**Background**

A university student team enters a yearly Mars-analogue contest and also teaches robotics with its machines. It needs a four-wheeled rover with an arm and gripper, a soil drill and a radio mast, driven by remote control over sand, gravel and loose stones. Students repair it in the field with hand tools. Two rovers are built a year.

The maker is a small robotics firm. It machines, welds, bends, prints and assembles in house, and its suppliers cast, mould, forge, cut, coat and treat metals and plastics.

**Goals**

- Drive at 1 m/s or more, and turn on the spot.
- Climb a 15° slope for as long as the batteries last. Stand and work on 20°, and stay there with the power off.
- Keep all four wheels on the ground with one of them on a 150 mm stone.
- Lift 1.5 kg at the arm's full reach. Pick objects up to 80 mm wide off the ground 0.7 m ahead of the front wheels.
- Bring up at least 100 ml of soil from a hole 350 mm deep.
- Hold the antenna at least 1.5 m above the ground.
- Run 30 minutes of hard driving on one charge.

**Constraints**

- Contest limit: 50 kg, ready to drive.
- For the team's van: at most 1,050 mm wide with the wheels straight, and 1,900 mm high.
- 180 mm clear under the body when driving.
- 24 V supply.
- One wheel may run into a fixed stone with a push of twice the rover's weight. Nothing may break.
- A struck stop button or a hung computer takes power off every drive within 0.5 s, and nothing may then roll or drop.
- Dust, grit and light rain.
- Parts and outside work: at most 20,000 euros a rover, including anything made only to produce it.

The designer's answer:

**What the ground asks of each wheel**

I estimate the rover at 40.5 kg. With 1.5 kg in the gripper it weighs 412 N, or 103 N a wheel. On 260 mm wheels and with 5 % rolling resistance, a 15° slope asks (412 × sin 15° + 20) × 0.130 / 4 = 4.1 N m a wheel. Standing on 20° asks 4.6 N m. The stone case is 2 × 412 N, which I round up to 840 N at one axle.

**Four wheels that stay down**

On a rigid body, a wheel on a 150 mm stone lifts another off the ground. Springs would cure that, but the body would then sink and tilt as the arm reaches out. I hang the body between two rockers instead. Their levers are linked to a cross bar under the deck, so the body takes the mean pitch of both sides. With an 800 mm wheelbase the stone tilts one rocker by 11°, and each pivot turns half of that, out of ±20°.

**Turning on the spot**

Skid steering needs no extra motors. But with 820 mm of track and a friction of 0.8, each wheel, 573 mm from the centre, slides at an angle and must push forward with 0.8 × 103 × 400 / 573 = 58 N, which is 7.5 N m. That is nearly twice what the climb asks, so every wheel steers.

Each wheel has a 65 W flat brushless motor on a 46:1 planetary gearbox, rated 4.8 N m at 105 rpm, which gives 1.43 m/s. Its 0.2 N m brake holds 9.2 N m at the wheel. Steering uses the same motor family at 56:1, rated 5 N m. If the tread's friction acts 50 mm from the axis, turning at a standstill takes 4.1 N m.

**A corner that must survive the stone**

A fork would hold the axle at both ends, but a second leg outside each wheel would add about 70 mm of width and have to come off at every wheel change. I use one cranked 28 x 5 mm aluminium tube that reaches round the inboard rim. This puts the steering axis 8 mm from the tread's middle.

The stone's push acts 238 mm below the stub that joins steering housing and rocker: 200 N m, or 93 MPa in its solid 28 mm neck. Welding softens 6061, so the weldments are aged at 175 °C. I estimate that leg and stub yield at 1,050 N as welded and 1,600 N aged, still to be tested.

The axle has its own two 6004 bearings, 27 mm apart. A push on the tread's inner edge loads the inner one with 840 × 113 / 27 = 3.5 kN, and it stands 5. The gearbox's shaft floats on its key and carries torque only.

The rocker's two 6005 bearings stand 50 mm apart, in a barrel on the pivot block. A hit on the tread's outer edge then loads the outer one with 840 × 342 / 50 = 5.7 kN, against a static rating near 6.6. At 26 mm apart it would be 840 × 318 / 26 = 10.3 kN, and the bearing could run rough afterwards. The wider spacing puts levers and links 24 mm further inboard, so each brake chopper has to slide in under a rocker's buffer.

**A body of flat sheets**

A welded tube frame needs a jig, and then still needs walls. I screw 2 mm floor and deck and 4 mm side and end panels to sawn 15 mm posts, which makes a box 500 x 380 x 134 mm. The floor also cools two brake resistors. The mast, a 38 x 35 mm carbon tube, stands over a foot on the floor and is clamped at the deck. The radio sits between 1,593 and 1,723 mm.

**Lifting 1.5 kg at 1.2 m**

The links add up to 515 + 405 + 320 = 1,240 mm. With the upper arm level, 493 mm up, the fingertips meet the ground about 0.85 m ahead of the front wheels.

- **Shoulder.** The load asks 18 N m and the arm about 28, from estimated masses: 46 of 60 N m. The worm set that suits the elbow is good for 32 N m, and its play would show over 1.2 m. So the shoulder gets a 100:1 strain wave set good for 64 N m on average, driven by a stepper through a belt: 0.63 × 1.33 × 101 × 0.72 = 61 N m. Cost keeps this set to the one joint that needs it.
- **Elbow.** It needs about 19 N m and has 30 from the 28:1 worm, which locks itself. The 15 mm shaft sees 58 MPa at peak torque.
- **Base.** Its axis lies 30 mm behind the shoulder's, so arm and load make 48 N m about it. On a 20° slope it needs 48 × sin 20° = 16 N m. A self-locking worm gearmotor and an 80:24 gear pair give 22.
- **Wrist.** Pitch needs about 6 of 10 N m. Its motor sits at the forearm's root, where it loads the arm less, and pulls a chain with 518 N of the 640 allowed. Roll has 3 N m; a load held 100 mm off its axis asks 1.5.
- **Fingers.** Each presses with 80 N, so 1.5 kg needs a friction of only 0.09. The grip's 12 N m goes into a rail carriage good for 36.

**Drilling under a rover that must clear stones**

A fixed tower would have to end 180 mm up, spill soil in that gap and feed the auger 180 mm further. I let the whole tower slide 200 mm on the chassis. Lowered, its guide tube ends 1 mm above level ground; raised, it clears 201 mm. A 420 mm feed then takes the auger 404 mm deep. The spindle gives 4.8 N m at 500 rpm and the feed 100 N. The lift locks itself up to 500 N.

**Making two a year**

Wheels, arm housings, motor caps and battery cases are sintered PA12. Moulds for so many different shapes would use up the 20,000 euros before a part is made. Sintering asks for bearing seats bored afterwards, and for threaded inserts or steel sleeves under loaded screws. Sheets are laser-cut, shafts and metal hubs turned. The carbon tubes of rockers and arm are bought, bonded, and pinned to set their twist. Motors, bearings, all reducers but the base's gear pair and all electronics but the power board are bought.

**Power, stopping and cables**

Three 22.2 V, 4 Ah packs plug into the deck. All wheels at their rating, with computer and brakes, draw 16.5 A: 12 / 16.5 h = 44 minutes, or 35 at 80 % discharge. Over 30 minutes that leaves 2.7 A on average for steering.

The stop button and a 0.3 s watchdog drop a contactor and a separate enable line, so wheels running downhill cannot keep the drivers alive. Brakes close on wheels, shoulder and wrist; worms and screws hold the arm's base and elbow, the fingers, the drill's feed and the lift. Steering has no brake, as nothing can roll or drop through it.

Corner cables run through the hollow pivots and rocker tubes, and steering stops at 341° so that they cannot wind up. The arm's cable passes up the base's 18 mm bore.

**Assembly and service**

Frame first, then electronics, rockers with their corners, cross bar, deck, arm from base to gripper, drill tower and mast. Each steering shaft's pin hole is reamed through its knuckle, so the two stay a marked pair. Controller cards and the power board's fuses come out through belly hatches. Auger and sample cup come off without tools. Wheels need only hex keys; tubes are bonded, so their spares must be whole assemblies.

**Check against the brief**

- **Met:** width 952 mm; height 1,723 mm, or about 1,735 with the arm upright; clearance 201 mm; 1.43 m/s; turning on the spot; the 150 mm stone; the torque for 15° on firm ground, 4.1 of 4.8 N m; holding on 20°, and working there with 16 of 22 N m at the arm's base, though tipping with the arm out downhill must still be worked out; ground reach 0.85 m; gripper opening 100 mm; feed to 404 mm deep; antenna height; 24 V; 35 minutes.
- **Met by estimate:** mass 40.5 kg; 1.5 kg at full reach, where the printed base and turret let the arm sag visibly.
- **To be tested:** the soil yield (the cup holds about 210 ml); the stop time, 0.3 s plus the relays, and that nothing creeps after it; the wheel motors' heat on a long climb, as closed nylon caps hold it in and may have to be metal; 15° on loose sand, which rolls harder than 5 %: at 15 % it asks 5.4 N m, so the wheels need 56:1, for 5.8 N m at 1.17 m/s, in gearboxes rated for that, as the steering's 5 N m would not do; dust and rain, once the openings in side panels, end panels and floor have covers.
- **The stone, not met yet:** leg, stub, axle bearings, pivot shaft (173 of about 240 MPa) and pivot bearings hold by calculation, while the bonded tubes and the nylon wheel need a trial. The lower steering bush bears 840 × 258 / 32.5 = 6.7 kN, or 21 MPa, about all that sintered bronze stands, and should be solid bronze. A hit on the tread's inner edge also twists the steering with 840 × 0.078 = 66 N m, against a peak of 12 from its gearmotor, so the wheel is forced round and the gearbox may suffer. A slip clutch set near 8 N m, above the 4.1 that steering takes, must go between gearbox and steering shaft, and the housing has to find room for it. Once it slips, a hit can turn the wheel on to its steering stop, where 66 N m on a 13.6 mm arm loads each 3 mm pin with 4.9 kN. That presses its bore's mouth with 4 × 4,900 / (3 × 14.3) = 457 MPa, and under such local pressure 6061-T6 yields at about 390, so thicker pins or solid lugs must replace them, and be tried. The model below still lacks the clutch, and no rover should be built before it has one.
- **Not costed:** the 20,000 euros, which quotes must settle before anything is ordered. Printing without moulds, a single strain wave set and one motor family for all corners serve it.
- **Trade-off:** at its full 1.3 A the feed's motor could push with 220 N, about what rests on the rear wheels. Its card limits it to 0.9 A, or about 150 N, so hard ground stops the auger sooner. Whether it still gets 350 mm down must be tried in the team's hardest soil; if not, the rear needs ballast, so that the card's limit can be raised.

design.py (build123d, millimetres) builds the pieces and their assembly, and ends with product, the parts list, where each made piece names the folder of its shop programs. Its other words: bodies: what moves as one, the first standing still; joins: how the copies of a body hold; joints: a tree, each at 0 in the pose drawn; stops: copies that meet at the end of a range; loops: pins that close a linkage; couples: gears, screws, belts and cables; rolls: how it runs on the floor; cables: drawn only; order: each copy with the way it comes from, and how far; show: about six seconds of the product at work; along: threaded on before the wire is fixed; digs: goes into the ground; yearly: how many are made in a year; spec: the ratings, loads, sizes and flows of such a product; drives: what moves each axis; tools: tool points with their payload; tolerances: datums, sizes and fits that matter, by piece. Part 1 of 6:

FILE: design.py
"""Four-wheel steered Mars analogue rover with a five-axis arm, a gripper, a soil drill and a radio mast.

x is forward, y left, z up. Sizes come first, then the pieces, then the assembly in the order of building.
"""

import math
from collections import defaultdict
from contextlib import contextmanager
from functools import cache

from build123d import *


X, Y, Z = Vector(1, 0, 0), Vector(0, 1, 0), Vector(0, 0, 1)
BOTH = (-1, 1)
TIGHT = 0.02  # bearing seats in metal are N7, and pin holes are reamed this much under
BOND = 0.05  # bearing seats in sintered nylon are this much over, and the ring is bonded in
SLIP, END_PLAY = 0.02, 0.2  # rings that go in on their shaft slip into a seat this much wider and deeper, with demountable retaining compound
GROOVED_PIN, GROOVED_LENGTH = 3, 6  # one in each bonded tube joint sets its twist
HOME_SWITCH, HOME_MAGNET = (4, 16), (3, 2)  # Hall switch and its magnet, each bonded into a hole 0.1 wider
EDGE, LEAD_IN = 0.4, 0.6  # chamfers on turned edges and at seats
PITCH = {2.5: 0.45, 3: 0.5, 4: 0.7, 5: 0.8, 6: 1, 8: 1.25}
CLEAR = {2.5: 2.9, 3: 3.4, 4: 4.5, 5: 5.5, 6: 6.6}
COUNTERBORE = {3: 6, 4: 8, 5: 10}
INSERT_LENGTH = {3: 6, 4: 8, 8: 6}
TAPPING_PILOT, CLINCH_HOLE = 2.3, 5.4  # for the tapping screws 2.9 and the clinch nuts M4
THREAD_DEPTH, COUNTERSINK = {3: 7.5, 4: 10, 5: 12, 6: 14}, {3: 6.8, 4: 9, 6: 13.6}
LIMITERS, LIMITED = {3: (3.1, 4.5, 7, 1), 4: (4.3, 6.5, 12, 1), 5: (5.3, 8, 15, 1)}, 8  # steel sleeves under screws on nylon: bore, outside, head and its height; their length
BEARINGS = {"608": (8, 22, 7), "685": (5, 11, 5), "688": (8, 16, 5), "30-8": (8, 22, 11), "6001": (12, 28, 8), "6004": (20, 42, 12), "6005": (25, 47, 12), "6801": (12, 21, 5), "6802": (15, 24, 5),
            "6805": (25, 37, 7), "6807": (35, 47, 7), "6902": (15, 28, 7), "F688": (8, 16, 5)}
NEMA17, NEMA17_HOLES, NEMA17_PILOT = 42, 31, 22
NEMA23, NEMA23_HOLES, NEMA23_PILOT = 57, 47.14, 38.1
NEMA11, NEMA11_HOLES, NEMA11_PILOT = 28, 23, 22


def sin(degrees):
    return math.sin(math.radians(degrees))


def cos(degrees):
    return math.cos(math.radians(degrees))


def ring_of(diameter, count, z=0, start=0):
    """Points evenly spaced on a bolt circle."""
    return [Vector(diameter / 2 * cos(start + 360 * k / count), diameter / 2 * sin(start + 360 * k / count), z) for k in range(count)]


def across(spots):
    """Points of a joint, whose axis is z, in the frame of its link, where the axis is y."""
    return [Vector(spot.X, spot.Z, -spot.Y) for spot in spots]


def square_of(side, z=0):
    return [Vector(a * side / 2, b * side / 2, z) for a in BOTH for b in BOTH]


def moved(spots, by):
    return [Vector(spot) + Vector(by) for spot in spots]


# Chassis
LENGTH, WIDTH, FRAME_HEIGHT = 500, 380, 130
FRAME_Z, SKIN, PANEL, POST = 215, 2, 4, 15
DECK_Z = FRAME_Z + FRAME_HEIGHT + SKIN
POST_X, POST_Y, MIDDLE_POST_Y = LENGTH / 2 - PANEL - POST / 2, WIDTH / 2 - PANEL - POST / 2, 35
POSTS = [Vector(a * POST_X, b * y, 0) for a in BOTH for b in BOTH for y in (POST_Y, MIDDLE_POST_Y)]
END_SCREW_Z, SIDE_SCREW_Z = (25, 105), (17, 113)
SIDE_WINDOWS = [[(24, 111), (98, 111), (38, 51), (38, 79), (24, 79)], [(112, 101), (40, 29), (40, 16), (150, 16)],
                [(130, 111), (222, 111), (168, 25)], [(228, 90), (228, 16), (182, 16)]]
END_WINDOWS = [[(168, 103), (128, 62), (168, 26)], [(150, 113), (62, 113), (106, 75)]]
END_ARCH = [(163, 0), (90, 35), (50, 10), (50, 0)]
HARNESS_HOLE, HARNESS_Z = 28, 72

# Rockers and differential
PIVOT_Z, PIVOT_Y, ROCKER_RANGE = 255, 228, 20
AXLE_X, AXLE_Y, STUB_Z = 400, 410, 368
PIVOT_OUT = PIVOT_Y - (WIDTH / 2 - PANEL)  # from the side panel's inner face
ROCKER_SPAN = Vector(AXLE_X, STUB_Z - PIVOT_Z, AXLE_Y - PIVOT_Y)  # along, up, outboard
STUB_WAY = Vector(math.hypot(ROCKER_SPAN.X, ROCKER_SPAN.Z), 0, -ROCKER_SPAN.Y).normalized()  # seen from the steering housing
STUB_PORT = (11, 47, Vector(sin(55), 0, -cos(55)))
ROCKER_TUBE, ROCKER_BORE, GLUE_GAP, SPIGOT_LENGTH = 30, 27, 0.1, 38
TUBE_PIN = 10  # from a rocker tube's end
HUB_STUB_SEAT, HUB_STUB_END, CORNER_STUB_START, CORNER_STUB_END = 16, 40, 17.5, 45
HUB_SOCKET, HUB_STUB_BORE, CORNER_NECK, CORNER_BORE, CORNER_FLOOR = 30, 14, 28, 16, 36
STEERING_AXIS = Vector(STUB_WAY.X, 0, STUB_WAY.Z)  # seen from the corner stub
HUB_OUTSIDE, HUB_PLUG = 46, 5  # the cables are fished round the hub's corner through a hole that a screw shuts
PIVOT_CLEAR, PIVOT_FLOOR = 41, PIVOT_OUT + 6
PIVOT_BLOCK, PIVOT_SHAFT, PIVOT_BORE, PIVOT_SPACER = 42, 25, 13, 14
PIVOT_BARREL, PIVOT_DEPTH, PIVOT_SLEEVE = 59, 66, 38  # the sleeve sets the bearings 50 apart: a stone at the tread's outer edge puts 5.7 kN on the outer one, which stands 6.6
PIVOT_PANEL_SCREWS = [Vector(a * 27, y, 0) for a in BOTH for y in (-30, 24)]
PIVOT_POST_X = 19
PIVOT_SKIN_SCREWS = [([Vector(a * PIVOT_POST_X, z - PIVOT_Z, -PIVOT_BLOCK / 2) for a in BOTH], way) for z, way in ((FRAME_Z, Y), (FRAME_Z + FRAME_HEIGHT, -Y))]
LEVER, LEVER_WIDTH, LEVER_THICK, LEVER_Z = 73, 18, 16, -92
LEVER_KEY, LEVER_KEY_AT = (8, 18, 4, 3.3), Vector(0, PIVOT_SHAFT / 2, LEVER_Z + 7)  # width, length, depth in shaft and in hub
LEVER_CLAMP, SLIT = Vector(11, -24, LEVER_THICK / 2), 2
BUFFER_D, BUFFER_RADIUS, BUFFER_PIN, BUFFER_DEPTH = 20, 56, 10, 25  # 1400 N when the rover stands on two wheels
BUFFER_ANGLE = ROCKER_RANGE + math.degrees(math.asin((LEVER_WIDTH + BUFFER_D) / 2 / BUFFER_RADIUS))
BUFFERS = [Vector(a * BUFFER_RADIUS * sin(BUFFER_ANGLE), BUFFER_RADIUS * cos(BUFFER_ANGLE), -PIVOT_DEPTH) for a in BOTH]
BALL_WIDTH, BALL_LIFT, ROD_END = 9, 1.6, 30  # rod end M6 on a washer
BAR_X, BAR_THICK, BAR_HUB, POST_JOURNAL = 130, 8, 34, 12
BAR_Y = WIDTH / 2 - PANEL + LEVER_Z - BALL_LIFT - BALL_WIDTH / 2
BAR_Z = PIVOT_Z + LEVER - BALL_WIDTH / 2 - BALL_LIFT - BAR_THICK
BRIDGE_WIDTH, BRIDGE_FLANGE, BRIDGE_Z = 56, 22, FRAME_Z + FRAME_HEIGHT - PANEL
BRIDGE_SCREWS = [Vector(BAR_X + x, FRAME_HEIGHT - 12, 0) for x in (-15, 0, 15)]  # in the side panel
BAR_BEARING = BEARINGS["6001"]
POST_SLEEVE = (BRIDGE_Z - BAR_Z) / 2 - BAR_BEARING[2]  # the links pull between the bar's two bearings
BAR_SEAT = 2 * BAR_BEARING[2] + POST_SLEEVE
SKIN_SCREWS = POSTS + [Vector(a * PIVOT_POST_X, b * (WIDTH / 2 - PANEL - PIVOT_BLOCK / 2), 0) for a in BOTH for b in BOTH] + [Vector(BAR_X, 0, 0)]

# Corners: z runs from the gearbox face toward the motor
GEARBOX, GEARBOX_LENGTH, GEARMOTOR_LENGTH, GEARBOX_PCD, GEARBOX_SHAFT, SHAFT_FLAT = 42, 40, 88, 36, 8, 3.5
GEARBOX_SCREWS = ring_of(GEARBOX_PCD, 4, start=45)
MOTOR_FLANGE, CAP_SCREW_Z, CAP_PORT_Z, SET_SCREW_Z = 43, 48, 52, -12.5
CAP_COLLAR, CAP_COLLAR_TOP, CAP_OUTSIDE, CAP_EARS = 52, 57, 48, ring_of(48, 4, GEARBOX_LENGTH, 45)
ROTOR, ROTOR_ROOM = 42.8, 1.3  # a cap seats on the motor's flange and stands this far off its outer rotor
GEARBOX_KEY, KEY_TOP, KEYWAY_END = (3, 14, 1.8, 1.4), 5.2, -19.5  # DIN 6885 key of the 8 mm shafts: width, length, depth in shaft and in hub
JOURNAL, CROSS_PIN, SHAFT_SOCKET, BEARING_SEAT, SEAL_SEAT = 12, 4 - TIGHT, 22, 28 + SLIP, 24
READER, READER_THREAD = 8, 9.4  # the angle reader
STEER_PLUG = Vector(28.5, 0, 50)
STEER_Z, STEER_HOUSING, STEER_LENGTH, STEER_FLANGE = 393, 44, 51, (49, 6)
FLUTES, FLUTE, FLUTE_LENGTH = ring_of(50, 4, start=45), 8, 16
STEER_SHOULDER, STEER_PIN_Z, STEER_END, STEER_JOURNAL, READER_Z = -53, -72, -88, 18, -25
STEER_BUSH, STEER_SEAL, STEER_BUSH_Z = (20, 24, 16), (20, 26, 4), -46  # the lower bush bears 6 kN when one wheel meets a stone at 2 g
SPINDLE_BEARING, SPINDLE_END = -42, -82  # the drill's spindle and the wrist's roll shaft
KEY_HOLE = 5  # a plugged hole over the set screw lets a gearmotor come off its shaft
STOP_PIN, STOP_DEPTH, STEER_COUNTERBORE = 3, 14.3, 17
HOUSING_STOP, KNUCKLE_STOP = Vector(0, 16.5, -STEER_LENGTH), Vector(15, 0, 0)  # they meet when the leg points away from the rocker
SLEEVE, SLEEVE_LENGTH, SLEEVE_CUP, SLEEVE_Y, CUP_BORE = 52, 53, 42, 6, GEARBOX + 0.6
SLEEVE_WEB, WEB_BORE, WEB_COUNTERBORE = 4, 28 + BOND, 5.8  # the gearbox's pilot sits in the web
AXLE_BEARING, AXLE_BEARINGS = BEARINGS["6004"], (-20, -47)  # 840 N on the tread's inner edge put 3.5 kN on the inner one, which stands 5
AXLE_SEAT, CIRCLIP = AXLE_BEARING[1] + SLIP, (44.5, 1.85, 1.75, AXLE_BEARINGS[1] - END_PLAY)  # DIN 472 for a 42 bore: groove, its width, ring, inner flank
AXLE_KEYWAY_END, AXLE_SOCKET, HUB_JOURNAL, HUB_NOSE = -23, 25.5, 17, 26
HUB_Z, HUB_FLANGE, HUB_DISC, HUB_KEY = -SLEEVE_LENGTH - 1, 6, 57, (5, 14, 3, 2.3)  # key: width, length, depth in shaft and in hub
WHEEL_FACE = HUB_Z - HUB_FLANGE
HUB_END = WHEEL_FACE - LIMITED - END_PLAY
AXLE_END, WHEEL_WASHER, WHEEL_BOSS = HUB_END + 0.5, (32, 4), (70, 30)
HUB_SCREWS, HUB_KEY_AT = ring_of(46, 6, WHEEL_FACE), Vector(HUB_JOURNAL / 2, 0, (AXLE_END + AXLE_BEARINGS[1]) / 2)
KNUCKLE, KNUCKLE_LENGTH = 36, 42
LEG, LEG_WALL, LEG_RADIUS, LEG_PORT = 28, 5, 56, 7  # a stone at 2 g puts 840 N on the axle; leg and stub yield at 1050 N as welded, and at 1600 once aged
LEG_Z, LEG_REACH, LEG_OUT, LEG_BACK = 330, 156, 27, 33  # start on the steering axis, corner, slopes of the two runs
WHEEL_R, WHEEL_OUTER, WHEEL_INNER, RIM, GROUSER, CROWN = 130, -62, 78, 3, 4, 4
RIM_RINGS = [(8, WHEEL_INNER - 14, WHEEL_INNER), (4, WHEEL_OUTER + 4, WHEEL_OUTER + 14)]  # inside the shell's edges, against stones: depth, from, to
SPOKES, SPOKE, GROUSERS, GROUSER_WIDTH = 14, 7, 24, 2.4
ZIGZAG = [(-15, 67.5), (-15, 41), (15, 20)]  # half a grouser: along the tread, from its middle
LEG_TOP = Vector(0, 0, LEG_Z)
LEG_FIRST, LEG_SECOND = Vector(0, cos(LEG_OUT), -sin(LEG_OUT)), Vector(0, -cos(LEG_BACK), -sin(LEG_BACK))
LEG_CORNER = LEG_TOP + LEG_FIRST * (LEG_REACH / cos(LEG_OUT))
LEG_START, LEG_END = LEG_TOP + LEG_FIRST * 9, LEG_CORNER + LEG_SECOND * ((LEG_CORNER.Z - WHEEL_R - 13) / sin(LEG_BACK))
LEG_PORTS = [(LEG_TOP + LEG_FIRST * 52, Vector(0, -cos(LEG_OUT + 45), sin(LEG_OUT + 45))),
             (LEG_CORNER + LEG_SECOND * 107, Vector(0, -cos(LEG_BACK + 45), -sin(LEG_BACK + 45)))]

# Arm: each frame has x along the link and y along the joint's axis
ARM_X, ARM_YAW, UPPER_SLOPE, FORE_SLOPE = 308, -18, 60.5, -31
SHOULDER, UPPER_ARM, FOREARM = Vector(30, 0, 146), 515, 405
BRACKET_BACK, BRACKET_NOSE, BRACKET_WIDTH, BRACKET_DROP, BRACKET_WALL = LENGTH / 2 - ARM_X, 76, 100, 132, 7
BRACKET_SLAB, SLAB_END = 16, 40  # the top is thicker round the bearings
YAW_BOSS, YAW_BORE, YAW_PCD, YAW_GEAR_Z, GEAR_FACE = 34, 18, 28.5, -28, 10
YAW_SCREWS, YAW_THREAD, YAW_SPIGOT, PINION_HUB = ring_of(YAW_PCD, 6, -BRACKET_SLAB), 10, 22, 6
YAW_DOWELS, YAW_DOWEL_DEPTH = ring_of(YAW_PCD, 3, -BRACKET_SLAB, 30), 8  # 660 N each at the base's peak torque
YAW_TEETH, PINION_TEETH, MODULE, BACKLASH = 80, 24, 1, 0.08
YAW_MOTOR = Vector((YAW_TEETH + PINION_TEETH) * MODULE / 2, 0, YAW_GEAR_Z - 6)
PINION_BEARING, WORM_BARREL = Vector(YAW_MOTOR.X, 0, -11.5), Vector(-85, -21, 18)  # the barrel's tail, in the gearmotor
YAW_RANGE, YAW_LUG, YAW_RIB, YAW_HOME = 92, 12, 16, Vector(-44.5, 0, 0)  # degrees each way, half the lug and a whole rib
YAW_HOLDER_SCREWS = [Vector(x, b * 27, 0) for x in (48, 62) for b in BOTH]
TURRET, TURRET_FLAT, TURRET_TOP, TURRET_FLOOR, TURRET_SPLIT = 96, 42, 115, 42, 24
TURRET_SCREWS = [Vector(a * 20, b * 14, TURRET_FLOOR) for a in BOTH for b in BOTH]
TURRET_PILOT, TURRET_PINS, TURRET_PIN = (24, 4), ring_of(52, 2, TURRET_FLOOR), (6, 20, 6.5)  # diameter, length, depth in the shaft; 540 N each, 7 MPa on the nylon
TURRET_SIDE_SCREWS = [Vector(x, TURRET_SPLIT, z) for x, z in ((-33, 76), (-33, 97), (33, 60), (33, 94))]
TURRET_DOWELS, DOWEL_DEPTH, TURRET_SLAB = [Vector(8, TURRET_SPLIT, 54), Vector(-33, TURRET_SPLIT, 86.5)], 8, 16
SHOULDER_MOTOR, SHOULDER_PULLEYS, SHOULDER_BELT_Y = Vector(-8, 53, 87), (30, 40), 40
SHOULDER_PLUG, PLUG_SIZE = SHOULDER_MOTOR + Vector(NEMA23 / 2 - 0.4, 33, 11), (12, 14, 8)
SHOULDER_BELT_RUN = Vector(SHOULDER.X - SHOULDER_MOTOR.X, 0, SHOULDER.Z - SHOULDER_MOTOR.Z)
GUARD_SCREW = Vector(15, 33, 123)
MOTOR_PORT, ENCODER_PORT, BRAKE_PORT = Vector(25, TURRET_SPLIT, 69), Vector(0.5, -22, 66), (Vector(21.5, -10, 67), Vector(30, -41, 125))
SHOULDER_HUB, ANCHOR, ANCHOR_Z, ANCHOR_PCD, BRAKE_PCD, CAGE_END = 78, 62, -30.5, 52, 35, -55
WAVE_OD, WAVE_WIDTH, WAVE_PCD, WAVE_PD, WAVE_BOSS, WAVE_BOSS_PCD, WAVE_RATIO = 70, 7.5, 62, 50.8, 32, 24, 100  # strain wave set, size 20
HUB_FACE, WAVE_OUTPUT, WAVE_SEAT, WAVE_HUB_END, COVER_END = -23.5, -12.5, 8.8, 21, 31.5
CARRIER, CARRIER_FLANGE, COVER_SKIRT = 58, WAVE_SEAT - 8, WAVE_SEAT - 3.5  # the cover's skirt centres it and the circular spline on the carrier
CARRIER_PINS = ring_of(63, 3, WAVE_SEAT, 15)
ANCHOR_SCREWS, BRAKE_SCREWS, ANCHOR_FLANGE, BRAKE_THREAD = ring_of(ANCHOR_PCD, 6, ANCHOR_Z), ring_of(BRAKE_PCD, 3, ANCHOR_Z), 6, 4
FLEXSPLINE_SCREWS, COVER_SCREW_SEATS, COVER_FLANGE = ring_of(WAVE_BOSS_PCD, 8, WAVE_OUTPUT), ring_of(WAVE_PCD, 12, WAVE_SEAT + WAVE_WIDTH + 3), 7
SPLINE_SCREWS, FLEXSPLINE_THREAD = ring_of(WAVE_PCD, 12, WAVE_SEAT), 10
ANCHOR_SCREW_SEATS, FITTED_M4 = ring_of(ANCHOR_PCD, 6, ANCHOR_Z - 19), 4.1  # these screws and the bonded seat share the shoulder's torque
INPUT_FLANGE, INPUT_SEAT = (18, 1.1), 5.1  # the brake's face holds the F688 in the anchor by its flange, against the wave generator's thrust
INPUT_SPACER = (8.1, 10.5, 4.2)  # leaves the input shaft its end play
BELT_TAKE_UP = 0.8  # a belt's motor shifts this far each way, to set the tension
INPUT_FLATS = [(CAGE_END - 17, ANCHOR_Z - 1), (13, 23), (SHOULDER_BELT_Y + 2, SHOULDER_BELT_Y + 12)]
UPPER_TUBE, UPPER_BORE, UPPER_TUBE_FROM, UPPER_TUBE_TO = 40, 37, 60, 380
FORE_TUBE, FORE_BORE, FORE_TUBE_FROM, FORE_TUBE_TO, FORE_COLLAR = 32, 29, 86, 340, 41
UPPER_PINS = [Vector(x, 0, UPPER_BORE / 2 + GROOVED_LENGTH) for x in (UPPER_TUBE_FROM + 30, UPPER_TUBE_TO - 30)]  # under their heads
FORE_PINS = [Vector(x, 0, -FORE_BORE / 2 - GROOVED_LENGTH) for x in (FORE_TUBE_FROM + 18, FORE_TUBE_TO - 26)]
WORM_X, WORM_RATIO, WORM_FRONT, ELBOW_MOTOR_Z, WHEEL_PINS = -40, 28, -28, 48, 34  # module 2: wheel 56 and 62 over its teeth, worm 24 and 28
ELBOW_FOLD, ELBOW_STRETCH, CHEEK_IN, CHEEK_OUT = 32, 108, 23, 34
MAGNET_SEAT, WORM_WHEEL_HALF, WORM_RIM_HALF, ELBOW_SLEEVE = (6.1, 3), 10, 7.5, 18
WORM_ROOM, WORM_HUB, HOOD_R, GREASE_WALL, GREASE_HALF = 29, 44, 33.4, 1.5, 9.6
DOMES = {-1: (35, 21), 1: (31, 30)}  # radius and height of the round cheeks
CABLE_GROOVE, GROOVE_Y, SENSOR_PORT = 23.8, 16.5, (Vector(-67, -21, 7), Vector(-21, -35.5, 7))
ELBOW_WAY = (Vector(-76, 23.4, 20), Vector(-20, GROOVE_Y, 20))  # past the worm's room
TRUNK_PORT, PITCH_PORT = (Vector(4, GROOVE_Y, 23.5), Vector(72, 9, 14)), (Vector(4, -GROOVE_Y, 23.5), Vector(45, -GROOVE_Y, 12))
ELBOW_CAP_SCREWS = [Vector(a * 20, -CHEEK_OUT, 0) for a in BOTH]
THRUST_SCREWS, THRUST_CAP = ring_of(36, 2, start=90), 4  # the cap of a thrust bearing
CHAIN_PITCH, CHAIN_TEETH, WRIST_TEETH, CHAIN_RUN = 6.35, 10, 19, 53  # roller chain 04C: it pulls 520 N at 10 N m, and may pull 640
MOTOR_SPROCKET, WRIST_SPROCKET = (CHAIN_PITCH / 2 / sin(180 / teeth) for teeth in (CHAIN_TEETH, WRIST_TEETH))  # pitch radii
CHAIN_GUIDE, TURNBUCKLE = -9 * CHAIN_PITCH, (-135, -103)  # from the wrist; the turnbuckle moves 30 each way and stays in the tube
CHAIN_BACK, CHAIN_SPREAD = MOTOR_SPROCKET + 3, math.degrees(math.asin((WRIST_SPROCKET - MOTOR_SPROCKET) / -CHAIN_GUIDE))  # the plates' outer edge at a guide, and its kink
CHAIN_SHOE, SHOE_SOCKET, TENSIONER_Z = (13, 9.4, 5), (3.2, 2.8), 24.5  # length, width, height; the set screw's socket; its boss. 4 mm of both take up 1.6 of chain
WINDOW, LID_Z, LID = ((-48, 6), (-5, 10.5)), 23, 2.3
LID_SCREWS = [Vector(-28, y, LID_Z) for y in (-9.5, 15.5)]
PITCH_BUSH, PITCH_SHAFT, PITCH_KEY, PITCH_LEAD = (8, 12, 8), 36, 21, Vector(41, 26, 6)
PITCH_MOTOR = Vector(FOREARM - CHAIN_RUN * CHAIN_PITCH, -16, 0)
CHAIN_CAP_Y, CHAIN_CAP_SCREWS = 24, [Vector(0, 0, a * 20) for a in BOTH]
WRIST_R, WRIST_HALF, WRIST_BLOCK = 25, 23, (25, 55)
ROLL = Vector(26, 40, 18)
WRIST_PINS = [(3 - TIGHT, Vector(0, -JOURNAL / 2, 6.5), Y), (CROSS_PIN, Vector(-JOURNAL / 2, 0, ROLL.Y), X)]
BLOCK_BORES = [(JOURNAL, Vector(0, WRIST_BLOCK[0], 0), Y, WRIST_BLOCK[1] - WRIST_BLOCK[0]), (JOURNAL, ROLL, -X, STEER_SHOULDER - SPINDLE_END + 1)]
BLOCK_PINS = [(4, Vector(ROLL.X, ROLL.Y, 0), -X, 52), (4, Vector(ROLL.X + STEER_PIN_Z - STEER_SHOULDER, WRIST_BLOCK[0], ROLL.Z), Y, WRIST_BLOCK[1] - WRIST_BLOCK[0])]
WRIST_PORT = (Vector(-61, 9, 0), Vector(cos(30), 0.2, -sin(30)))
JUNCTION, DRIVER = (26, 22, 12), (44, 30, 10)
TURRET_DRIVER, ELBOW_DRIVER, HAND_DRIVER = Vector(-34, -6, 82), Vector(-99, 0, -20), Vector(73, 52, 35)

# Gripper: x from the wrist block's face, on the roll axis
PLATE_Z, PLATE, PLATE_STEP, PLATE_FRONT, PLATE_NECK, PLATE_HALF = 35, 3, 53, 157, 43, 104
GRIP_SCREW_X, GRIP_Z, GRIP_CHEEK = 130, 14, (88, 95)
GUIDE_X, GUIDE_LENGTH, GUIDE_HEIGHT, RUNNER_Y, RUNNER_HOLES, RUNNER_HALF = 106, 195, 13, 46.5, 20, 13.5  # miniature profile rail 12
GUIDE_SCREWS = [Vector(GUIDE_X, b * y, PLATE_Z + PLATE) for b in BOTH for y in (37.5, 87.5)]
GUIDE_THREADS = [Vector(0, 25 * k - 87.5, 0) for k in range(8)]
FINGER_SCREWS = moved(square_of(RUNNER_HOLES), (GUIDE_X, RUNNER_Y, PLATE_Z - GUIDE_HEIGHT - LIMITED - GRIP_Z))
FINGER_SHOULDER = GUIDE_X + RUNNER_HALF + SLIP  # it bears on the runner's side, and shares the 12 N m of a full grip with four fitted limiters
GRIP_PULLEYS, GRIP_MOTOR_X, GRIP_BELT_Y, GRIP_LEAD = (16, 32), 76.25, -101, 2
GUARD_PINS = [Vector(x, -GRIP_CHEEK[0], z) for x, z in ((52, 6), (98, GRIP_Z))]  # stand out past the belt and keep stones off it
FINGER_HEIGHT, FINGER_TIP, FINGER_GAP, FINGER_OPEN, SLIDER_Y = 28, 294, 23, 50, (36, 60)
BODY_SCREWS = [Vector(x, b * 31, PLATE_Z) for x in (11, 44) for b in BOTH]
CHEEK_SCREWS = [Vector(x, b * sum(GRIP_CHEEK) / 2, PLATE_Z) for x in (59, 140) for b in BOTH]
PALM_SCREWS = [Vector(152, b * 6, PLATE_Z) for b in BOTH]
PLATE_SCREWS = moved(BODY_SCREWS + CHEEK_SCREWS + PALM_SCREWS, Z * PLATE)
CAMERA_POST = Vector(122, 0, PLATE_Z + PLATE)
CABLE_EYE = Vector(46, 0, -26)
GRIP_HOME, FINGER_MAGNET = Vector(146, sum(GRIP_CHEEK) / 2, -7), Vector(146, SLIDER_Y[1], -7)  # they meet when the fingers are wide open

# Drill tower
RAIL, RAIL_X, RAIL_Y, RAIL_FROM, RAIL_TO, SLOT_LIP = 20, (-282, -364), 60, 30, 851, 1.8  # 20 x 20 profile, slot 6
RAILS = [Vector(x, b * RAIL_Y, 0) for x in RAIL_X for b in BOTH]
TOWER_FACE, TOWER_BACK, TOWER_PLATE = RAIL_X[0] + RAIL / 2, -392, 6
SOCKET_PANEL, PANEL_BACK = 6, TOWER_FACE + 1  # the panel is fixed to the frame, and the tower slides on it
PANEL_FRONT = PANEL_BACK + SOCKET_PANEL
TOWER_GAP, BAR_HALF = -LENGTH / 2 - PANEL_FRONT, 54
TOWER_BARS = [Vector(PANEL_FRONT, 0, FRAME_Z + z) for z in END_SCREW_Z]
TOWER_SCREWS = [Vector(PANEL_BACK, b * MIDDLE_POST_Y, bar.Z) for bar in TOWER_BARS for b in BOTH]
LIFT_DOWN, LIFT_UP = 20, 180  # down, the guide tube stands on the ground; up, the tower clears it by 201
LIFT_SHOES, LIFT_SHOE = (290, 430), (40, -9, -23)  # heights; length, and its rear and inner faces from the rail's middle
LIFT_SHOE_SCREWS = [Vector(-3.5, -17, a * 12) for a in BOTH]  # under their heads
LIFT_EYE, LIFT_CLOSED, EYE, LIFT_PISTON = Vector(RAIL_X[0], 86, 270), 247, (12, 8), (20, 32)  # the actuator's lower eye, and its length when closed
LIFT_SPACERS = round(PANEL_BACK - LIFT_EYE.X - EYE[1] / 2), round(LIFT_EYE.Y - EYE[1] / 2 - RAIL_Y - RAIL / 2)
LIFT_PIN = Vector(RAIL_X[0], RAIL_Y + RAIL / 2, LIFT_EYE.Z + LIFT_CLOSED + LIFT_DOWN)
FEED_X, SPINDLE_X, CARRIAGE_Z, FEED_UP, FEED_DOWN, FEED_LEAD = -312, -358, 745, 10, 420, 2
CARRIAGE_WIDTH, CARRIAGE_HALF, TONGUE = 48, 40, 10
FEED_NUT, FEED_NUT_BORE, FEED_NUT_SCREWS = Vector(FEED_X - SPINDLE_X, 0, TONGUE - STEER_LENGTH), 14.2, ring_of(21, 2, start=90)
SHOE_LENGTH, SHOE_X, SHOE_FACE, SHOE_TONGUE, SHOE_LIP = 60, (-14, 17), -RAIL / 2 - 0.15, (2.85, -7), 8  # from the rail's middle
SHOE_SCREWS, SHOE_WALL = [Vector(-8, 0, a * 15) for a in BOTH], 4
CARRIAGE_SCREWS = {b: moved(SHOE_SCREWS, (RAIL_X[1] - SPINDLE_X, b * CARRIAGE_HALF, -STEER_LENGTH / 2)) for b in BOTH}
RAIL_BACK, FEED_FOOT_Z, FEED_FOOT_WEB = RAIL_X[0] - RAIL / 2, 218, 26
FEED_FOOT_SCREWS = [Vector(RAIL_BACK, b * RAIL_Y, FEED_FOOT_Z + FEED_FOOT_WEB / 2) for b in BOTH]
LOCK_PIN_HOLE, AUGER_SOCKET = 5.1, 20  # for a ball lock pin 5 x 20
CUP_SCREWS, CUP_SIZE, CUP_X, CUP_WALL = ring_of(60, 2, start=90), (66, 92), 6, 2  # heights count from the foot plate
GUIDE_BORE, GUIDE_TUBE, GUIDE_LIP, CUP_Z, HOOD_TOP = 30, 35, 150, (70, 140), 170
CUP_CATCH, CUP_TAB = Vector(CUP_X - CUP_SIZE[0] / 2, 0, 61), 3
GUIDE_FLANGE, GUIDE_SPIGOT = 5, (34, 9)
AUGER_LEAD, AUGER_TURNS = 30, 19  # at full feed the flight still ends 22 above the lip
SPINDLE_MOTOR, FEED_HOME = (50, 89), Vector(SPINDLE_X - 15, 0, RAIL_TO - 3.5)
ANGLE, ANGLE_WALL, ANGLE_HOLE = (18, 17), 3, 12
ANGLE_FEET = moved(RAILS, -X * (RAIL / 2 + ANGLE_HOLE))
STRAP_Z, STRAP_HEIGHT, STRAP, CLIP_Z = 465, 26, 3, 836
STRAP_BACK, STRAP_FRONT, STRAP_RADIUS = TOWER_BACK + 5, TOWER_FACE - 2, 4
PANEL_Z, PANEL_HALF = (349, 450), 92
LEAD_Z = 313  # the leads of drill, lift and outer sockets pass bushes in the panel's wings
LEAD_PORTS = {name: Vector(PANEL_BACK, y, LEAD_Z) for name, y in (("lift", LIFT_EYE.Y), ("spindle", 106), ("feed", 121), ("sockets", -86), ("start", -99))}
SOCKETS = [Vector(PANEL_FRONT, y, z) for y, z in ((2, 408), (-25, 416), (-25, 392), (-81, 394), (-81, 420))]
MAIN_SWITCH, START_BUTTON = (Vector(PANEL_FRONT, y, z) for y, z in ((28, 408), (-81, 441)))
BOX_FRONT, BOX_HALF, BOX_Z, BOX_WALL = -85, 68, (506, 585), 2.5
BOX_SCREWS = [Vector(PANEL_FRONT, b * RAIL_Y, z) for b in BOTH for z in (526, 562)]
COVER_SCREWS = [(Vector(-95, -BOX_HALF, 514), -Y), (Vector(-240, -BOX_HALF, 514), -Y), (Vector(-95, -BOX_HALF, 576), -Y),
                (Vector(-95, 61, BOX_Z[1]), Z), (Vector(-200, 61, BOX_Z[1]), Z)]
STOP_BUTTON, BOX_PORT_Z, HARNESS_X = Vector(-232, BOX_HALF, 556), 530, PANEL_BACK - 9
GUARD_WALL, GUARD_Z, GUARD_BACK, GUARD_CLAMP = 3, (246, 604), -338, (520, 536)  # the trough of the spindle's flat cable
GUARD_SCREWS = [Vector(RAIL_BACK, RAIL_Y, z) for z in (GUARD_Z[0] + 9, GUARD_Z[1] - 8.5)]
FLAT_CABLE, SPINDLE_LEAD, LOOP_Y, LOOP_Z = (4, 17), 8, RAIL_Y - 0.5, 505  # the loop's middle sinks half as far as the carriage
LOOP_X = RAIL_BACK - GUARD_WALL - FLAT_CABLE[0] / 2 - 0.2, SPINDLE_X + 13.5
ANCHOR_SEAT, ANCHOR_TOP, CABLE_ANCHOR_SCREWS = 5, 30, [Vector(x, 33, 0) for x in (0, 14)]
DRILL_PLUG, DRILL_PLUG_SIZE = Vector(RAIL_BACK - GUARD_WALL, RAIL_Y, 564), (44, 18, 16)
FAN_AT, FAN_SCREWS = Vector(-115, BOX_HALF, 544), across(square_of(32))
CLIP_HOLE = Vector(-4.5, 13, 0)
FEED_PORT = Vector(RAIL_X[0] + CLIP_HOLE.X, RAIL_Y - RAIL / 2 - CLIP_HOLE.Y, RAIL_TO)
BOX_UNITS = {"Computer": (Vector(-140, -14, 514), 86, 80, 34), "Network switch": (Vector(-223, -39, 514), 54, 30, 16),
             "Inertial sensor": (Vector(-142, 39, 514), 26, 24, 9)}  # place, length, width, height

# Deck, mast and electronics
MAST, MAST_BORE, MAST_AT, MAST_FROM, MAST_TOP, MAST_HEAD = 38, 35, Vector(-226, -148, 0), 255, 1700, 23
COLLAR, COLLAR_CLAMP, COLLAR_SCREWS = 8, Vector(30, -10, 4), [Vector(-9, 29, 0), Vector(17, 25, 0)]
MAST_FOOT_SCREWS = [Vector(0, b * 12, 0) for b in BOTH]
RADIO_SIZE, RADIO_STRAPS, MAST_CAMERA = (60, 22, 130), (-30, -105), Vector(-3, 27.7, 10)
BATTERY_LENGTH, BATTERY_WIDTH, BATTERY_HEIGHT, BATTERY_SLOPE = 150, 71, 57, 14
BATTERIES = [Vector(-173, y, DECK_Z) for y in (-75, 82, 154)]
BATTERY_SCREWS, BATTERY_PORT, PACK_SIZE, PACK_X = (6, 130.5), Vector(15, 11, 0), (102, 62, 44), 73
PACK_PLAY, PACK_SWELL, BATTERY_FLOOR = 1.5, 4, 2.5  # room at each side of a pack and above it
BATTERY_FLOOR_SCREWS, BATTERY_PINS = [Vector(6, -18, 0), Vector(141, 0, 0)], {10: Vector(40, -18, 0), 7: Vector(110, -18, 0)}
DIODE_SIZE, DIODE_X = (44, 24, 8), 53  # from each socket
XT60, XT60_SCREWS = (8, 16), [Vector(0, b * 12.5, 0) for b in BOTH]  # each case plugs straight down into the deck
FUSE_X, FUSE_SCREWS, FUSE_BASE, GAUGE_X, GAUGE_LEAD = 42, 50, 3.5, 100, 9
LAMP_AT = Vector(-116, -145, DECK_Z)
RACKS, CARDS, CARD_PITCH, CARD_SIZE, RACK_HALF, RACK_HEIGHT, RACK_TOP = (72, -66), 6, 16, (60, 40), 56, 42, 48
RACK_SCREWS, BACKPLANE_SCREWS = ([Vector(0, b * (RACK_HALF + out), 0) for b in BOTH] for out in (6, -4))
BOARD_AT, BOARD_SIZE, BOARD_INSET, BOARD = Vector(-168, 10, FRAME_Z + 18), (110, 150), 5, 1.6
BOARD_HOLES = [Vector(a * (BOARD_SIZE[0] / 2 - BOARD_INSET), b * (BOARD_SIZE[1] / 2 - BOARD_INSET), 0) for a in BOTH for b in BOTH]
HATCH, HATCH_OPENING, HATCH_SCREWS = (92, 108), (61.4, 94), [Vector(a * 39, 0, 0) for a in BOTH]  # in the belly, under each rack and under the board's fuses
HATCHES = [Pos(x, 0, 0) for x in RACKS] + [Pos(BOARD_AT.X, BOARD_AT.Y + 11, 0) * Rot(0, 0, 90)]
TERMINALS = {"battery 1": (-38, -45), "battery 2": (-38, -20), "battery 3": (-38, 5), "contactor in": (-36, 56), "contactor out": (6, 58), "front rack": (10, 6),
             "rear rack": (38, 6), "box": (32, -66), "stop": (15, -66), "coil": (-5, -66), "lamp": (46, -50), "sockets": (46, -30),
             "switch": (-6, -10), "start": (6, -66), "brake stop": (-27, -55), "enable": (-36, -55)}  # on the board
ARM_PLUG = Vector(190, 0, FRAME_Z)
CONTACTOR_AT, CONTACTOR_SCREWS = Vector(-150, 135, FRAME_Z), [Vector(a * 28, 0, 0) for a in BOTH]
CHOPPERS, CHOPPER_SIZE, CHOPPER_SCREWS = [Vector(a * 84, a * 92, FRAME_Z) for a in (1, -1)], (110, 48, 32), [Vector(a * 61, 0, 0) for a in BOTH]


# ---------------------------------------------------------------- features

def facing(at, way, along=None):
    """A place whose z points along way."""
    return Location(Plane(Vector(at), x_dir=along, z_dir=way))


def boss(d, spots, way, length, mode=Mode.ADD):
    with Locations(*[facing(spot, way) for spot in (spots if isinstance(spots, list) else [spots])]):
        Cylinder(d / 2, length, align=(Align.CENTER, Align.CENTER, Align.MIN), mode=mode)


def hole(d, spots, way, depth):
    boss(d, spots, way, depth, Mode.SUBTRACT)


def tapped(d, spots, way, depth=None):
    """A blind thread, drilled three pitches deeper."""
    depth = depth or THREAD_DEPTH[d]
    hole(d, spots, way, depth)
    hole(round(d - PITCH[d], 1), spots, way, depth + 3 * PITCH[d])


def pin_hole(d, spots, way, depth):
    """A blind reamed hole, drilled half a millimetre deeper."""
    hole(d, spots, way, depth)
    hole(round(d - 0.2, 1), spots, way, depth + 0.5)


def insert_hole(d, spots, way, extra=2):
    hole(d + 1, spots, way, INSERT_LENGTH[d] + extra)


def cone(d0, d1, spots, way, length, mode=Mode.SUBTRACT):
    with Locations(*[facing(spot, way) for spot in (spots if isinstance(spots, list) else [spots])]):
        Cone(d0 / 2, d1 / 2, length, align=(Align.CENTER, Align.CENTER, Align.MIN), mode=mode)


def countersunk(d, spots, way, depth):
    hole(CLEAR[d], spots, way, depth)
    cone(COUNTERSINK[d], CLEAR[d], spots, way, (COUNTERSINK[d] - CLEAR[d]) / 2)


def seat(d, at, way, depth):
    """A bore with a lead-in."""
    hole(d, at, way, depth)
    cone(d + 2 * LEAD_IN, d, at, way, LEAD_IN)


def limiter_hole(d, spots, way):
    hole(LIMITERS[d][1] + BOND, spots, way, LIMITED)


def tube_pin_hole(head):
    """Spot face and hole for the pin that sets an arm tube's twist; the tube runs along x."""
    outward = Z * math.copysign(1, head.Z)
    hole(6, head, outward, 3)
    hole(GROOVED_PIN, head, -outward, GROOVED_LENGTH)


def keyway(key, at, way):
    """DIN 6885, along z."""
    with BuildSketch(Plane(at, Z, way)) as sketch:
        SlotOverall(key[1], key[0])
    extrude(sketch.sketch, key[2], dir=-way, mode=Mode.SUBTRACT)


def hub_keyway(key, bore, z):
    """DIN 6885, toward +x."""
    pocket((0, bore / 2 + key[3]), about(key[0] / 2), z)


def block(x, y, z, mode=Mode.ADD):
    with Locations((sum(x) / 2, sum(y) / 2, sum(z) / 2)):
        Box(abs(x[1] - x[0]), abs(y[1] - y[0]), abs(z[1] - z[0]), mode=mode)


def pocket(x, y, z):
    block(x, y, z, Mode.SUBTRACT)


def about(half, middle=0):
    return middle - half, middle + half


def outline(plane, points, radius=0):
    with BuildSketch(plane) as sketch:
        Polygon(*points, align=None)
        if radius:
            fillet(sketch.vertices(), radius)
    return sketch.sketch


def prism(plane, points, depth, radius=0, mode=Mode.ADD):
    extrude(outline(plane, points, radius), depth, dir=plane.z_dir, mode=mode)


def side_at(y):
    """The x-z plane at y; what is drawn on it grows toward -y."""
    return Plane.XZ.offset(-y)


def belt_outline(plane, a, ra, b, rb):
    """Two circles and their outer tangents."""
    a, b = Vector(a), Vector(b)
    along = (b - a).normalized()
    turn = math.degrees(math.acos((ra - rb) / (b - a).length))
    left, right = along.rotate(Axis.Z, turn), along.rotate(Axis.Z, -turn)
    with BuildSketch(plane) as sketch:
        with BuildLine():
            ThreePointArc(a + left * ra, a - along * ra, a + right * ra)
            Line(a + right * ra, b + right * rb)
            ThreePointArc(b + right * rb, b + along * rb, b + left * rb)
            Line(b + left * rb, a + left * ra)
        make_face()
    return sketch.sketch


def stations(rows):
    """Rounded sections across x for a loft: x, y from, y to, z from, z to, corner radius."""
    faces = []
    for x, y0, y1, z0, z1, radius in rows:
        with BuildSketch(Plane.YZ.offset(x)) as sketch:
            with Locations(((y0 + y1) / 2, (z0 + z1) / 2)):
                RectangleRounded(y1 - y0, z1 - z0, radius)
        faces.append(sketch.sketch.face())
    return faces


def turned(outside, inside=(), edge=EDGE):
    """Revolves steps about z, each (diameter, from, to) or (diameter, from, to, end diameter), in rising z; square outer corners get a lead-in."""
    def run(steps):
        return [Vector(d / 2, z) for step in steps for d, z in ((step[0], step[1]), (step[-1] if len(step) > 3 else step[0], step[2]))]
    points = run(outside) + run(inside or [(0, outside[0][1], outside[-1][2])])[::-1]
    points = [p for p, q in zip(points, points[1:] + points[:1]) if (p - q).length > 1e-6]
    profile = []
    for before, p, after in zip(points[-1:] + points, points, points[1:] + points[:1]):
        a, b = p - before, after - p
        if edge and p.X > 0 and a.cross(b).Z > 0 and abs(a.dot(b)) < 1e-6 and min(a.length, b.length) > 2.4 * edge:
            profile += [p - a.normalized() * edge, p + b.normalized() * edge]
        else:
            profile.append(p)
    revolve(outline(Plane.XZ, [(p.X, p.Y) for p in profile]), Axis.Z)


def sector(radii, z, angles, mode=Mode.ADD):
    """A part of a ring about z."""
    plane = Plane.XZ.rotated((0, 0, angles[0]))
    revolve(outline(plane, [(radii[0], z[0]), (radii[1], z[0]), (radii[1], z[1]), (radii[0], z[1])]), Axis.Z, angles[1] - angles[0], mode=mode)


def socket(key, at, way, depth):
    extrude(facing(at, way) * Face(Wire.make_polygon(ring_of(key / cos(30), 6))), depth, dir=way, mode=Mode.SUBTRACT)


def gear_outline(teeth, plane):
    """Involute teeth of 20 degrees; a tooth stands on the x axis."""
    pitch = teeth * MODULE / 2
    base, tip, root = pitch * cos(20), pitch + MODULE, pitch - 1.25 * MODULE

    def flank(r, side, turn):
        involute = lambda radius: math.tan(a := math.acos(min(base / radius, 1))) - a
        angle = turn + side * math.degrees((math.pi * MODULE / 2 - BACKLASH) / (2 * pitch) + involute(pitch) - involute(r))
        return r * cos(angle), r * sin(angle)
    low = max(base, root)
    with BuildSketch(plane) as sketch:
        with BuildLine():
            for k in range(teeth):
                turn = 360 * k / teeth
                for side in BOTH:
                    ThreePointArc(flank(low, side, turn), flank(pitch, side, turn), flank(tip, side, turn))
                    if low > root:
                        Line(flank(root, side, turn), flank(low, side, turn))
                Line(flank(tip, -1, turn), flank(tip, 1, turn))
                Line(flank(root, 1, turn), flank(root, -1, turn + 360 / teeth))
        make_face()
    return sketch.sketch


# ---------------------------------------------------------------- standard parts

def make_cap_screw(d, length):
    head, key = {2.5: (4.5, 2), 3: (5.5, 2.5), 4: (7, 3), 5: (8.5, 4), 6: (10, 5)}[d]
    with BuildPart() as screw:
        turned([(d, -length, 0), (head, 0, d)], edge=0)
        socket(key, (0, 0, d), -Z, 0.55 * d)
    return screw.part


def make_button_screw(d, length):
    head, key = {3: (5.7, 2), 4: (7.6, 2.5), 5: (9.5, 3)}[d]
    with BuildPart() as screw:
        turned([(d, -length, 0), (head, 0, 0.08 * d), (head, 0.08 * d, 0.55 * d, d)], edge=0)
        socket(key, (0, 0, 0.55 * d), -Z, 0.35 * d)
    return screw.part


def make_countersunk_screw(d, length):
    with BuildPart() as screw:
        turned([(d, -length, -0.62 * d), (d, -0.62 * d, 0, 2.24 * d)], edge=0)
        socket(0.65 * d, (0, 0, 0), -Z, 0.4 * d)
    return screw.part


def make_tapping_screw(d, length):
    with BuildPart() as screw:
        turned([(d, -length, 0), (5.6, 0, 1.4), (5.6, 1.4, 2.4, 3.8)], edge=0)
        pocket(about(1.4), about(0.35), (1.2, 2.4))
        pocket(about(0.35), about(1.4), (1.2, 2.4))
    return screw.part


def make_set_screw(d, length):
    with BuildPart() as screw:
        boss(d, (0, 0, 0), -Z, length)
        socket(d / 2, (0, 0, 0), -Z, 0.4 * length)
    return screw.part


def make_threaded_rod(d, length):
    with BuildPart() as rod:
        boss(d, (0, 0, 0), -Z, length)
    return rod.part


def make_dowel_pin(d, length):
    with BuildPart() as pin:
        turned([(d, 0, length)], edge=0.1 * d)
    return pin.part


def make_grooved_pin():
    with BuildPart() as pin:  # its grooves are left out
        turned([(GROOVED_PIN, -GROOVED_LENGTH, 0), (5.2, 0, 0.5), (5.2, 0.5, 1.3, 4), (4, 1.3, 1.8, 1.5)], edge=0)
    return pin.part


def make_nut(d):
    return make_panel_nut(d, *{3: (5.5, 2.4), 4: (7, 3.2), 5: (8, 4.7), 6: (10, 5.2)}[d])


def make_ring(bore, outside, height):
    with BuildPart() as ring:
        turned([(outside, 0, height)], [(bore, 0, height)], edge=0)
    return ring.part


def make_insert(d, length):
    with BuildPart() as insert:
        turned([(d + 1, -length, 0)], [(d, -length, 0)], edge=0)
    return insert.part


def make_limiter(d):
    """Takes a screw's preload off the nylon; its head lies on z = 0."""
    bore, outside, head, height = LIMITERS[d]
    with BuildPart() as limiter:
        turned([(outside, -LIMITED, 0), (head, 0, height)], [(bore, -LIMITED, height)], edge=0)
    return limiter.part


def make_circlip():
    """DIN 472, sprung into its groove."""
    groove, _, thick, _ = CIRCLIP
    with BuildPart() as ring:
        with BuildSketch():
            Circle(groove / 2)
            with Locations((0, -0.8)):
                Circle(groove / 2 - 3.3, mode=Mode.SUBTRACT)
            with Locations(*[(a * 6, 3.6 - groove / 2) for a in BOTH]):
                Circle(2.5)
                Circle(1.25, mode=Mode.SUBTRACT)
            Rectangle(7.1, groove, align=(Align.CENTER, Align.MAX), mode=Mode.SUBTRACT)
        extrude(amount=thick)
    return ring.part


def make_wheel_washer():
    outside, height = WHEEL_WASHER
    with BuildPart() as washer:
        turned([(outside, -height, 0)])
        countersunk(6, (0, 0, -height), Z, height)
    return washer.part


def make_clinch_nut():
    with BuildPart() as nut:
        turned([(5.4, -0.9, 0), (7.9, 0, 2)], [(4, -0.9, 2)], edge=0)
    return nut.part


def make_standoff(d, length):
    return make_ring(d, 4.2, length)


def make_inner_ring(number):
    bore, outside, width = BEARINGS[number]
    return make_ring(bore, bore + 0.32 * (outside - bore), width)


def make_outer_ring(number):
    bore, outside, width = BEARINGS[number]
    shield, race = bore + 0.32 * (outside - bore) + 0.03, outside - 0.32 * (outside - bore)
    with BuildPart() as ring:
        turned([(outside, 0, width)], [(race, 0, 0.3), (shield, 0.3, width - 0.3), (race, width - 0.3, width)], edge=0)
    return ring.part

def make_flanged_ring():
    flange, thick = INPUT_FLANGE
    with BuildPart() as ring:
        add(make_outer_ring("F688"))
        turned([(flange, 0, thick)], [(BEARINGS["F688"][1], 0, thick)], edge=0)
    return ring.part


def make_key(width, height, length):
    """A parallel key, DIN 6885 A, along z; it stands on x = 0."""
    with BuildPart() as key:
        with BuildSketch(Plane.YZ):
            SlotOverall(length, width, rotation=90)
        extrude(amount=height)
    return key.part


def make_shaft_seal(bore, outside, width):
    with BuildPart() as seal:
        turned([(outside, 0, width)], [(outside - 3, 0, width - 2), (bore, width - 2, width - 1), (bore, width - 1, width, bore + 3)], edge=0)
    return seal.part


def make_grommet(groove, sheet, bore):
    with BuildPart() as grommet:
        turned([(groove + 5, -1.5, 0), (groove, 0, sheet), (groove + 5, sheet, sheet + 1.5)], [(bore, -1.5, sheet + 1.5)], edge=0)
    return grommet.part


def make_wrist_plug():
    with BuildPart() as plug:
        turned([(21.1, 0, 3.5)], [(0, 0, 1.6), (18, 1.6, 3.5)])
    return plug.part


def make_slot_nut():
    with BuildPart() as nut:
        prism(Plane.YZ.offset(-5), [(-4, 0), (-4, -2.4), (-2.7, -3.7), (2.7, -3.7), (4, -2.4), (4, 0), (2.8, 0), (2.8, 0.8), (-2.8, 0.8), (-2.8, 0)], 10)
        hole(5, (0, 0, 1), -Z, 5)
    return nut.part


def make_angle_bracket():
    """Stands on z = 0, its back on x = 0."""
    leg, width = ANGLE
    with BuildPart() as angle:
        prism(side_at(width / 2), [(0, 0), (-leg, 0), (-leg, ANGLE_WALL), (-ANGLE_WALL, ANGLE_WALL), (-ANGLE_WALL, leg), (0, leg)], width)
        hole(CLEAR[5], (0, 0, ANGLE_HOLE), -X, ANGLE_WALL)
        hole(CLEAR[5], (-ANGLE_HOLE, 0, 0), Z, ANGLE_WALL)
    return angle.part


def make_thumb_screw():
    with BuildPart() as screw:  # its knurl is left out
        turned([(4, -10, 0), (8, 0, 6), (16, 6, 9.5)], edge=0)
    return screw.part


def make_link_eye():
    with BuildPart() as body:
        boss(18, (0, -3.375, 0), Y, 6.75)
        boss(10, (0, 0, -ROD_END), Z, ROD_END - 7.7)
        with BuildSketch(Plane.XY.offset(-ROD_END)):
            RegularPolygon(5.5, 6, major_radius=False)
        extrude(amount=5)
        hole(6, (0, 0, -ROD_END), Z, 12)
        Sphere(6.38, rotation=(90, 0, 0), mode=Mode.SUBTRACT)
    return body.part


def make_link_ball():
    with BuildPart() as ball:
        Sphere(6.35, rotation=(90, 0, 0))
        Box(13, BALL_WIDTH, 13, mode=Mode.INTERSECT)
        hole(6, (0, -5, 0), Y, 10)
    return ball.part


def make_pulley(teeth, bore, belt):
    """A GT2 pulley, its belt's middle on z = 0 and its hub toward +z."""
    over, face = 2 * teeth / math.pi - 0.51, belt / 2 + 0.5
    with BuildPart() as pulley:
        with BuildSketch(Plane.XY.offset(-face)):
            Circle(over / 2)
            with PolarLocations(over / 2 - 0.2, teeth):
                Circle(0.55, mode=Mode.SUBTRACT)
        extrude(amount=2 * face)
        boss(over + 4, [(0, 0, -face - 1), (0, 0, face)], Z, 1)
        boss(bore + 9, (0, 0, face + 1), Z, 6)
        hole(bore, (0, 0, -face - 1), Z, 2 * face + 8)
        hole(3, (0, 0, face + 4), X, bore + 5)
    return pulley.part


def make_belt(teeth, centres, width):
    """An endless GT2 belt round two pulleys on the x axis."""
    radii = [n / math.pi for n in teeth]
    plane = Plane.XY.offset(-width / 2)
    with BuildPart() as belt:  # its teeth are left out
        extrude(belt_outline(plane, (0, 0), radii[0] + 0.6, (centres, 0), radii[1] + 0.6), width, dir=Z)
        extrude(belt_outline(plane, (0, 0), radii[0] - 0.25, (centres, 0), radii[1] - 0.25), width, dir=Z, mode=Mode.SUBTRACT)
    return belt.part


def make_sprocket(teeth, radius, bore):
    with BuildPart() as sprocket:
        with BuildSketch(Plane.XY.offset(-1.4)):
            Circle(radius + 1.2)
            with PolarLocations(radius, teeth, 90):
                Circle(1.75, mode=Mode.SUBTRACT)
            with PolarLocations(radius + 2, teeth, 90):
                Circle(2.8, mode=Mode.SUBTRACT)
        extrude(amount=2.8)
        turned([(14.2 if bore == GEARBOX_SHAFT else 17.5, 1.4, 3.8), (17.5, 3.8, 10)], edge=0)  # the small one's hub is relieved for the chain's plates
        hole(bore, (0, 0, -1.4), Z, 11.4)
        hole(3, (-9 if bore > GEARBOX_SHAFT else 0, 0, 6.5), X, 18)
        if bore == GEARBOX_SHAFT:
            hub_keyway(GEARBOX_KEY, bore, (-1.4, 10))
    return sprocket.part


def make_wrist_chain():
    """Its strands run side by side through the tube, and spread behind two shoes in the wrist knuckle."""
    small, large, centres = MOTOR_SPROCKET, WRIST_SPROCKET, CHAIN_RUN * CHAIN_PITCH
    guide, spread = centres + CHAIN_GUIDE, CHAIN_SPREAD
    rollers = [Vector(k * CHAIN_PITCH, b * small, -1.6) for k in range(1, round(guide / CHAIN_PITCH)) for b in BOTH]
    rollers += [spot for spot in ring_of(2 * small, CHAIN_TEETH, -1.6, 90) if spot.X < 0.01]
    rollers += [spot + X * centres for spot in ring_of(2 * large, WRIST_TEETH, -1.6) if spot.X > -large * sin(spread)]
    leaves = Vector(centres - large * sin(spread), large * cos(spread))
    rollers += [Vector(leaves.X - s * cos(spread), b * (leaves.Y - s * sin(spread)), -1.6) for s in (4.9 + k * CHAIN_PITCH for k in range(9)) for b in BOTH]
    with BuildPart() as chain:  # the link plates are one band a side
        for z in (-3.3, 1.6):
            for half, mode in ((3, Mode.ADD), (-3, Mode.SUBTRACT)):
                extrude(belt_outline(Plane.XY.offset(z), (0, 0), small + half, (guide, 0), small + half), 1.7, dir=Z, mode=mode)
                extrude(belt_outline(Plane.XY.offset(z), (guide, 0), small + half, (centres, 0), large + half), 1.7, dir=Z, mode=mode)
        boss(3.3, rollers, Z, 3.2)
        pocket((centres + TURNBUCKLE[0] + 2, centres + TURNBUCKLE[1] - 2), about(4, -small), about(4))
        boss(6, (centres + TURNBUCKLE[0], -small, 0), X, TURNBUCKLE[1] - TURNBUCKLE[0])  # it closes the chain; the shoes tension it
    return chain.part


# ---------------------------------------------------------------- bought units: the body lies toward +z of the mounting face
# The teeth and threads of the strain wave set, the worm set and the lead screws are left out

def stepper_body(size, z0, z1, caps=0):
    """A square case; between end caps of that height the stack stands back."""
    runs = [(size, z0, z0 + caps), (size - 0.8, z0 + caps, z1 - caps), (size, z1 - caps, z1)] if caps else [(size, z0, z1)]
    for side, start, end in runs:
        with BuildSketch(Plane.XY.offset(start)) as sketch:
            Rectangle(side, side)
            chamfer(sketch.vertices(), size / 14)
        extrude(sketch.sketch, end - start, dir=Z)


def make_output(d, length, key_at=None, fitted=True):
    """A motor's or gearbox's shaft, with its key or its flat toward +x."""
    with BuildPart() as shaft:
        boss(d, (0, 0, -length), Z, length + 10)
        if not fitted:
            keyway(GEARBOX_KEY, Vector(d / 2, 0, -key_at), X)
        elif key_at:  # the key comes fitted, and is drawn as one with the shaft
            add(Pos(KEY_TOP - 3, 0, -key_at) * make_key(GEARBOX_KEY[0], 3, GEARBOX_KEY[1]))
        else:
            pocket((d / 2 - 0.5, d), about(d), (-length, -4))
    return shaft.part


def make_gearmotor(steers):
    """45 mm flat brushless motor on a 42 mm planetary gearbox: with a plug if it steers, else with leads and a brake at its tail."""
    rotor = [(20, 57, 60), (ROTOR, 60, GEARMOTOR_LENGTH)] if steers else [(20, 57, 58), (ROTOR, 58, 75), (20, 75, 76), (36, 76, GEARMOTOR_LENGTH)]
    with BuildPart() as motor:
        turned([(28, -2, 0), (GEARBOX, 0, GEARBOX_LENGTH), (41, GEARBOX_LENGTH, 43), (MOTOR_FLANGE, 43, 57), *rotor],
               [(24, -2, 0), (GEARBOX_SHAFT + 0.1, 0, 10.1), (0, 10.1, GEARMOTOR_LENGTH)], edge=0)
        hole(3, GEARBOX_SCREWS, Z, 8)
        for a in BOTH:
            hole(3, (0, a * MOTOR_FLANGE / 2, CAP_SCREW_Z), Y * -a, 7)
        if steers:
            block((18, STEER_PLUG.X + 5), about(8), (STEER_PLUG.Z, 57))
    return motor.part


def make_spindle_gearmotor():
    can, length = SPINDLE_MOTOR
    with BuildPart() as motor:
        turned([(28, -2, 0), (GEARBOX, 0, 28), (can, 28, 34), (can - 1, 34, length - 6), (can, length - 6, length)],
               [(24, -2, 0), (GEARBOX_SHAFT + 0.1, 0, 10.1), (0, 10.1, length)], edge=0)
        hole(3, GEARBOX_SCREWS, Z, 8)
    return motor.part


def make_magnet_reader():
    with BuildPart() as reader:
        turned([(READER, 0, READER_THREAD), (5, READER_THREAD, 17)], edge=0)
        prism(Plane.XY.offset(READER_THREAD), [(spot.X, spot.Y) for spot in ring_of(10 / cos(30), 6)], 3.5)
    return reader.part


def make_yaw_motor():
    """Worm gearmotor; its motor lies back under the base's gear."""
    with BuildPart() as motor:
        stepper_body(NEMA17, 0, 40)
        boss(31, WORM_BARREL, X, NEMA17 / 2 - 4 - WORM_BARREL.X)
        boss(20, (0, WORM_BARREL.Y, WORM_BARREL.Z), X, NEMA17 / 2 + 8)  # the cap of the worm's bearing
        boss(NEMA17_PILOT, (0, 0, 0), -Z, 2)
        hole(GEARBOX_SHAFT + 0.1, (0, 0, -2), Z, 12.1)
        hole(3, square_of(NEMA17_HOLES), Z, 7)
    return motor.part


def make_shoulder_motor():
    with BuildPart() as motor:
        stepper_body(NEMA23, 0, 45, caps=5)
        for corner in square_of(NEMA23, 5):
            pocket(about(10, corner.X), about(10, corner.Y), (5, 40))
            hole(18, corner + Z * 35 - Vector(corner.X, corner.Y, 0) * 0.05, Z, 5)
        boss(NEMA23_PILOT, (0, 0, 0), -Z, 1.6)
        hole(GEARBOX_SHAFT + 0.1, (0, 0, -2), Z, 12.1)
        hole(5, square_of(NEMA23_HOLES), Z, 5)
    return motor.part


def make_elbow_motor():
    with BuildPart() as motor:
        boss(36, (0, 0, 0), Z, 22)
        stepper_body(NEMA17, 22, 56, caps=6)
        hole(GEARBOX_SHAFT + 0.1, (0, 0, 0), Z, 10.1)
        hole(CLEAR[3], square_of(NEMA17_HOLES, 22), Z, 34)
    return motor.part
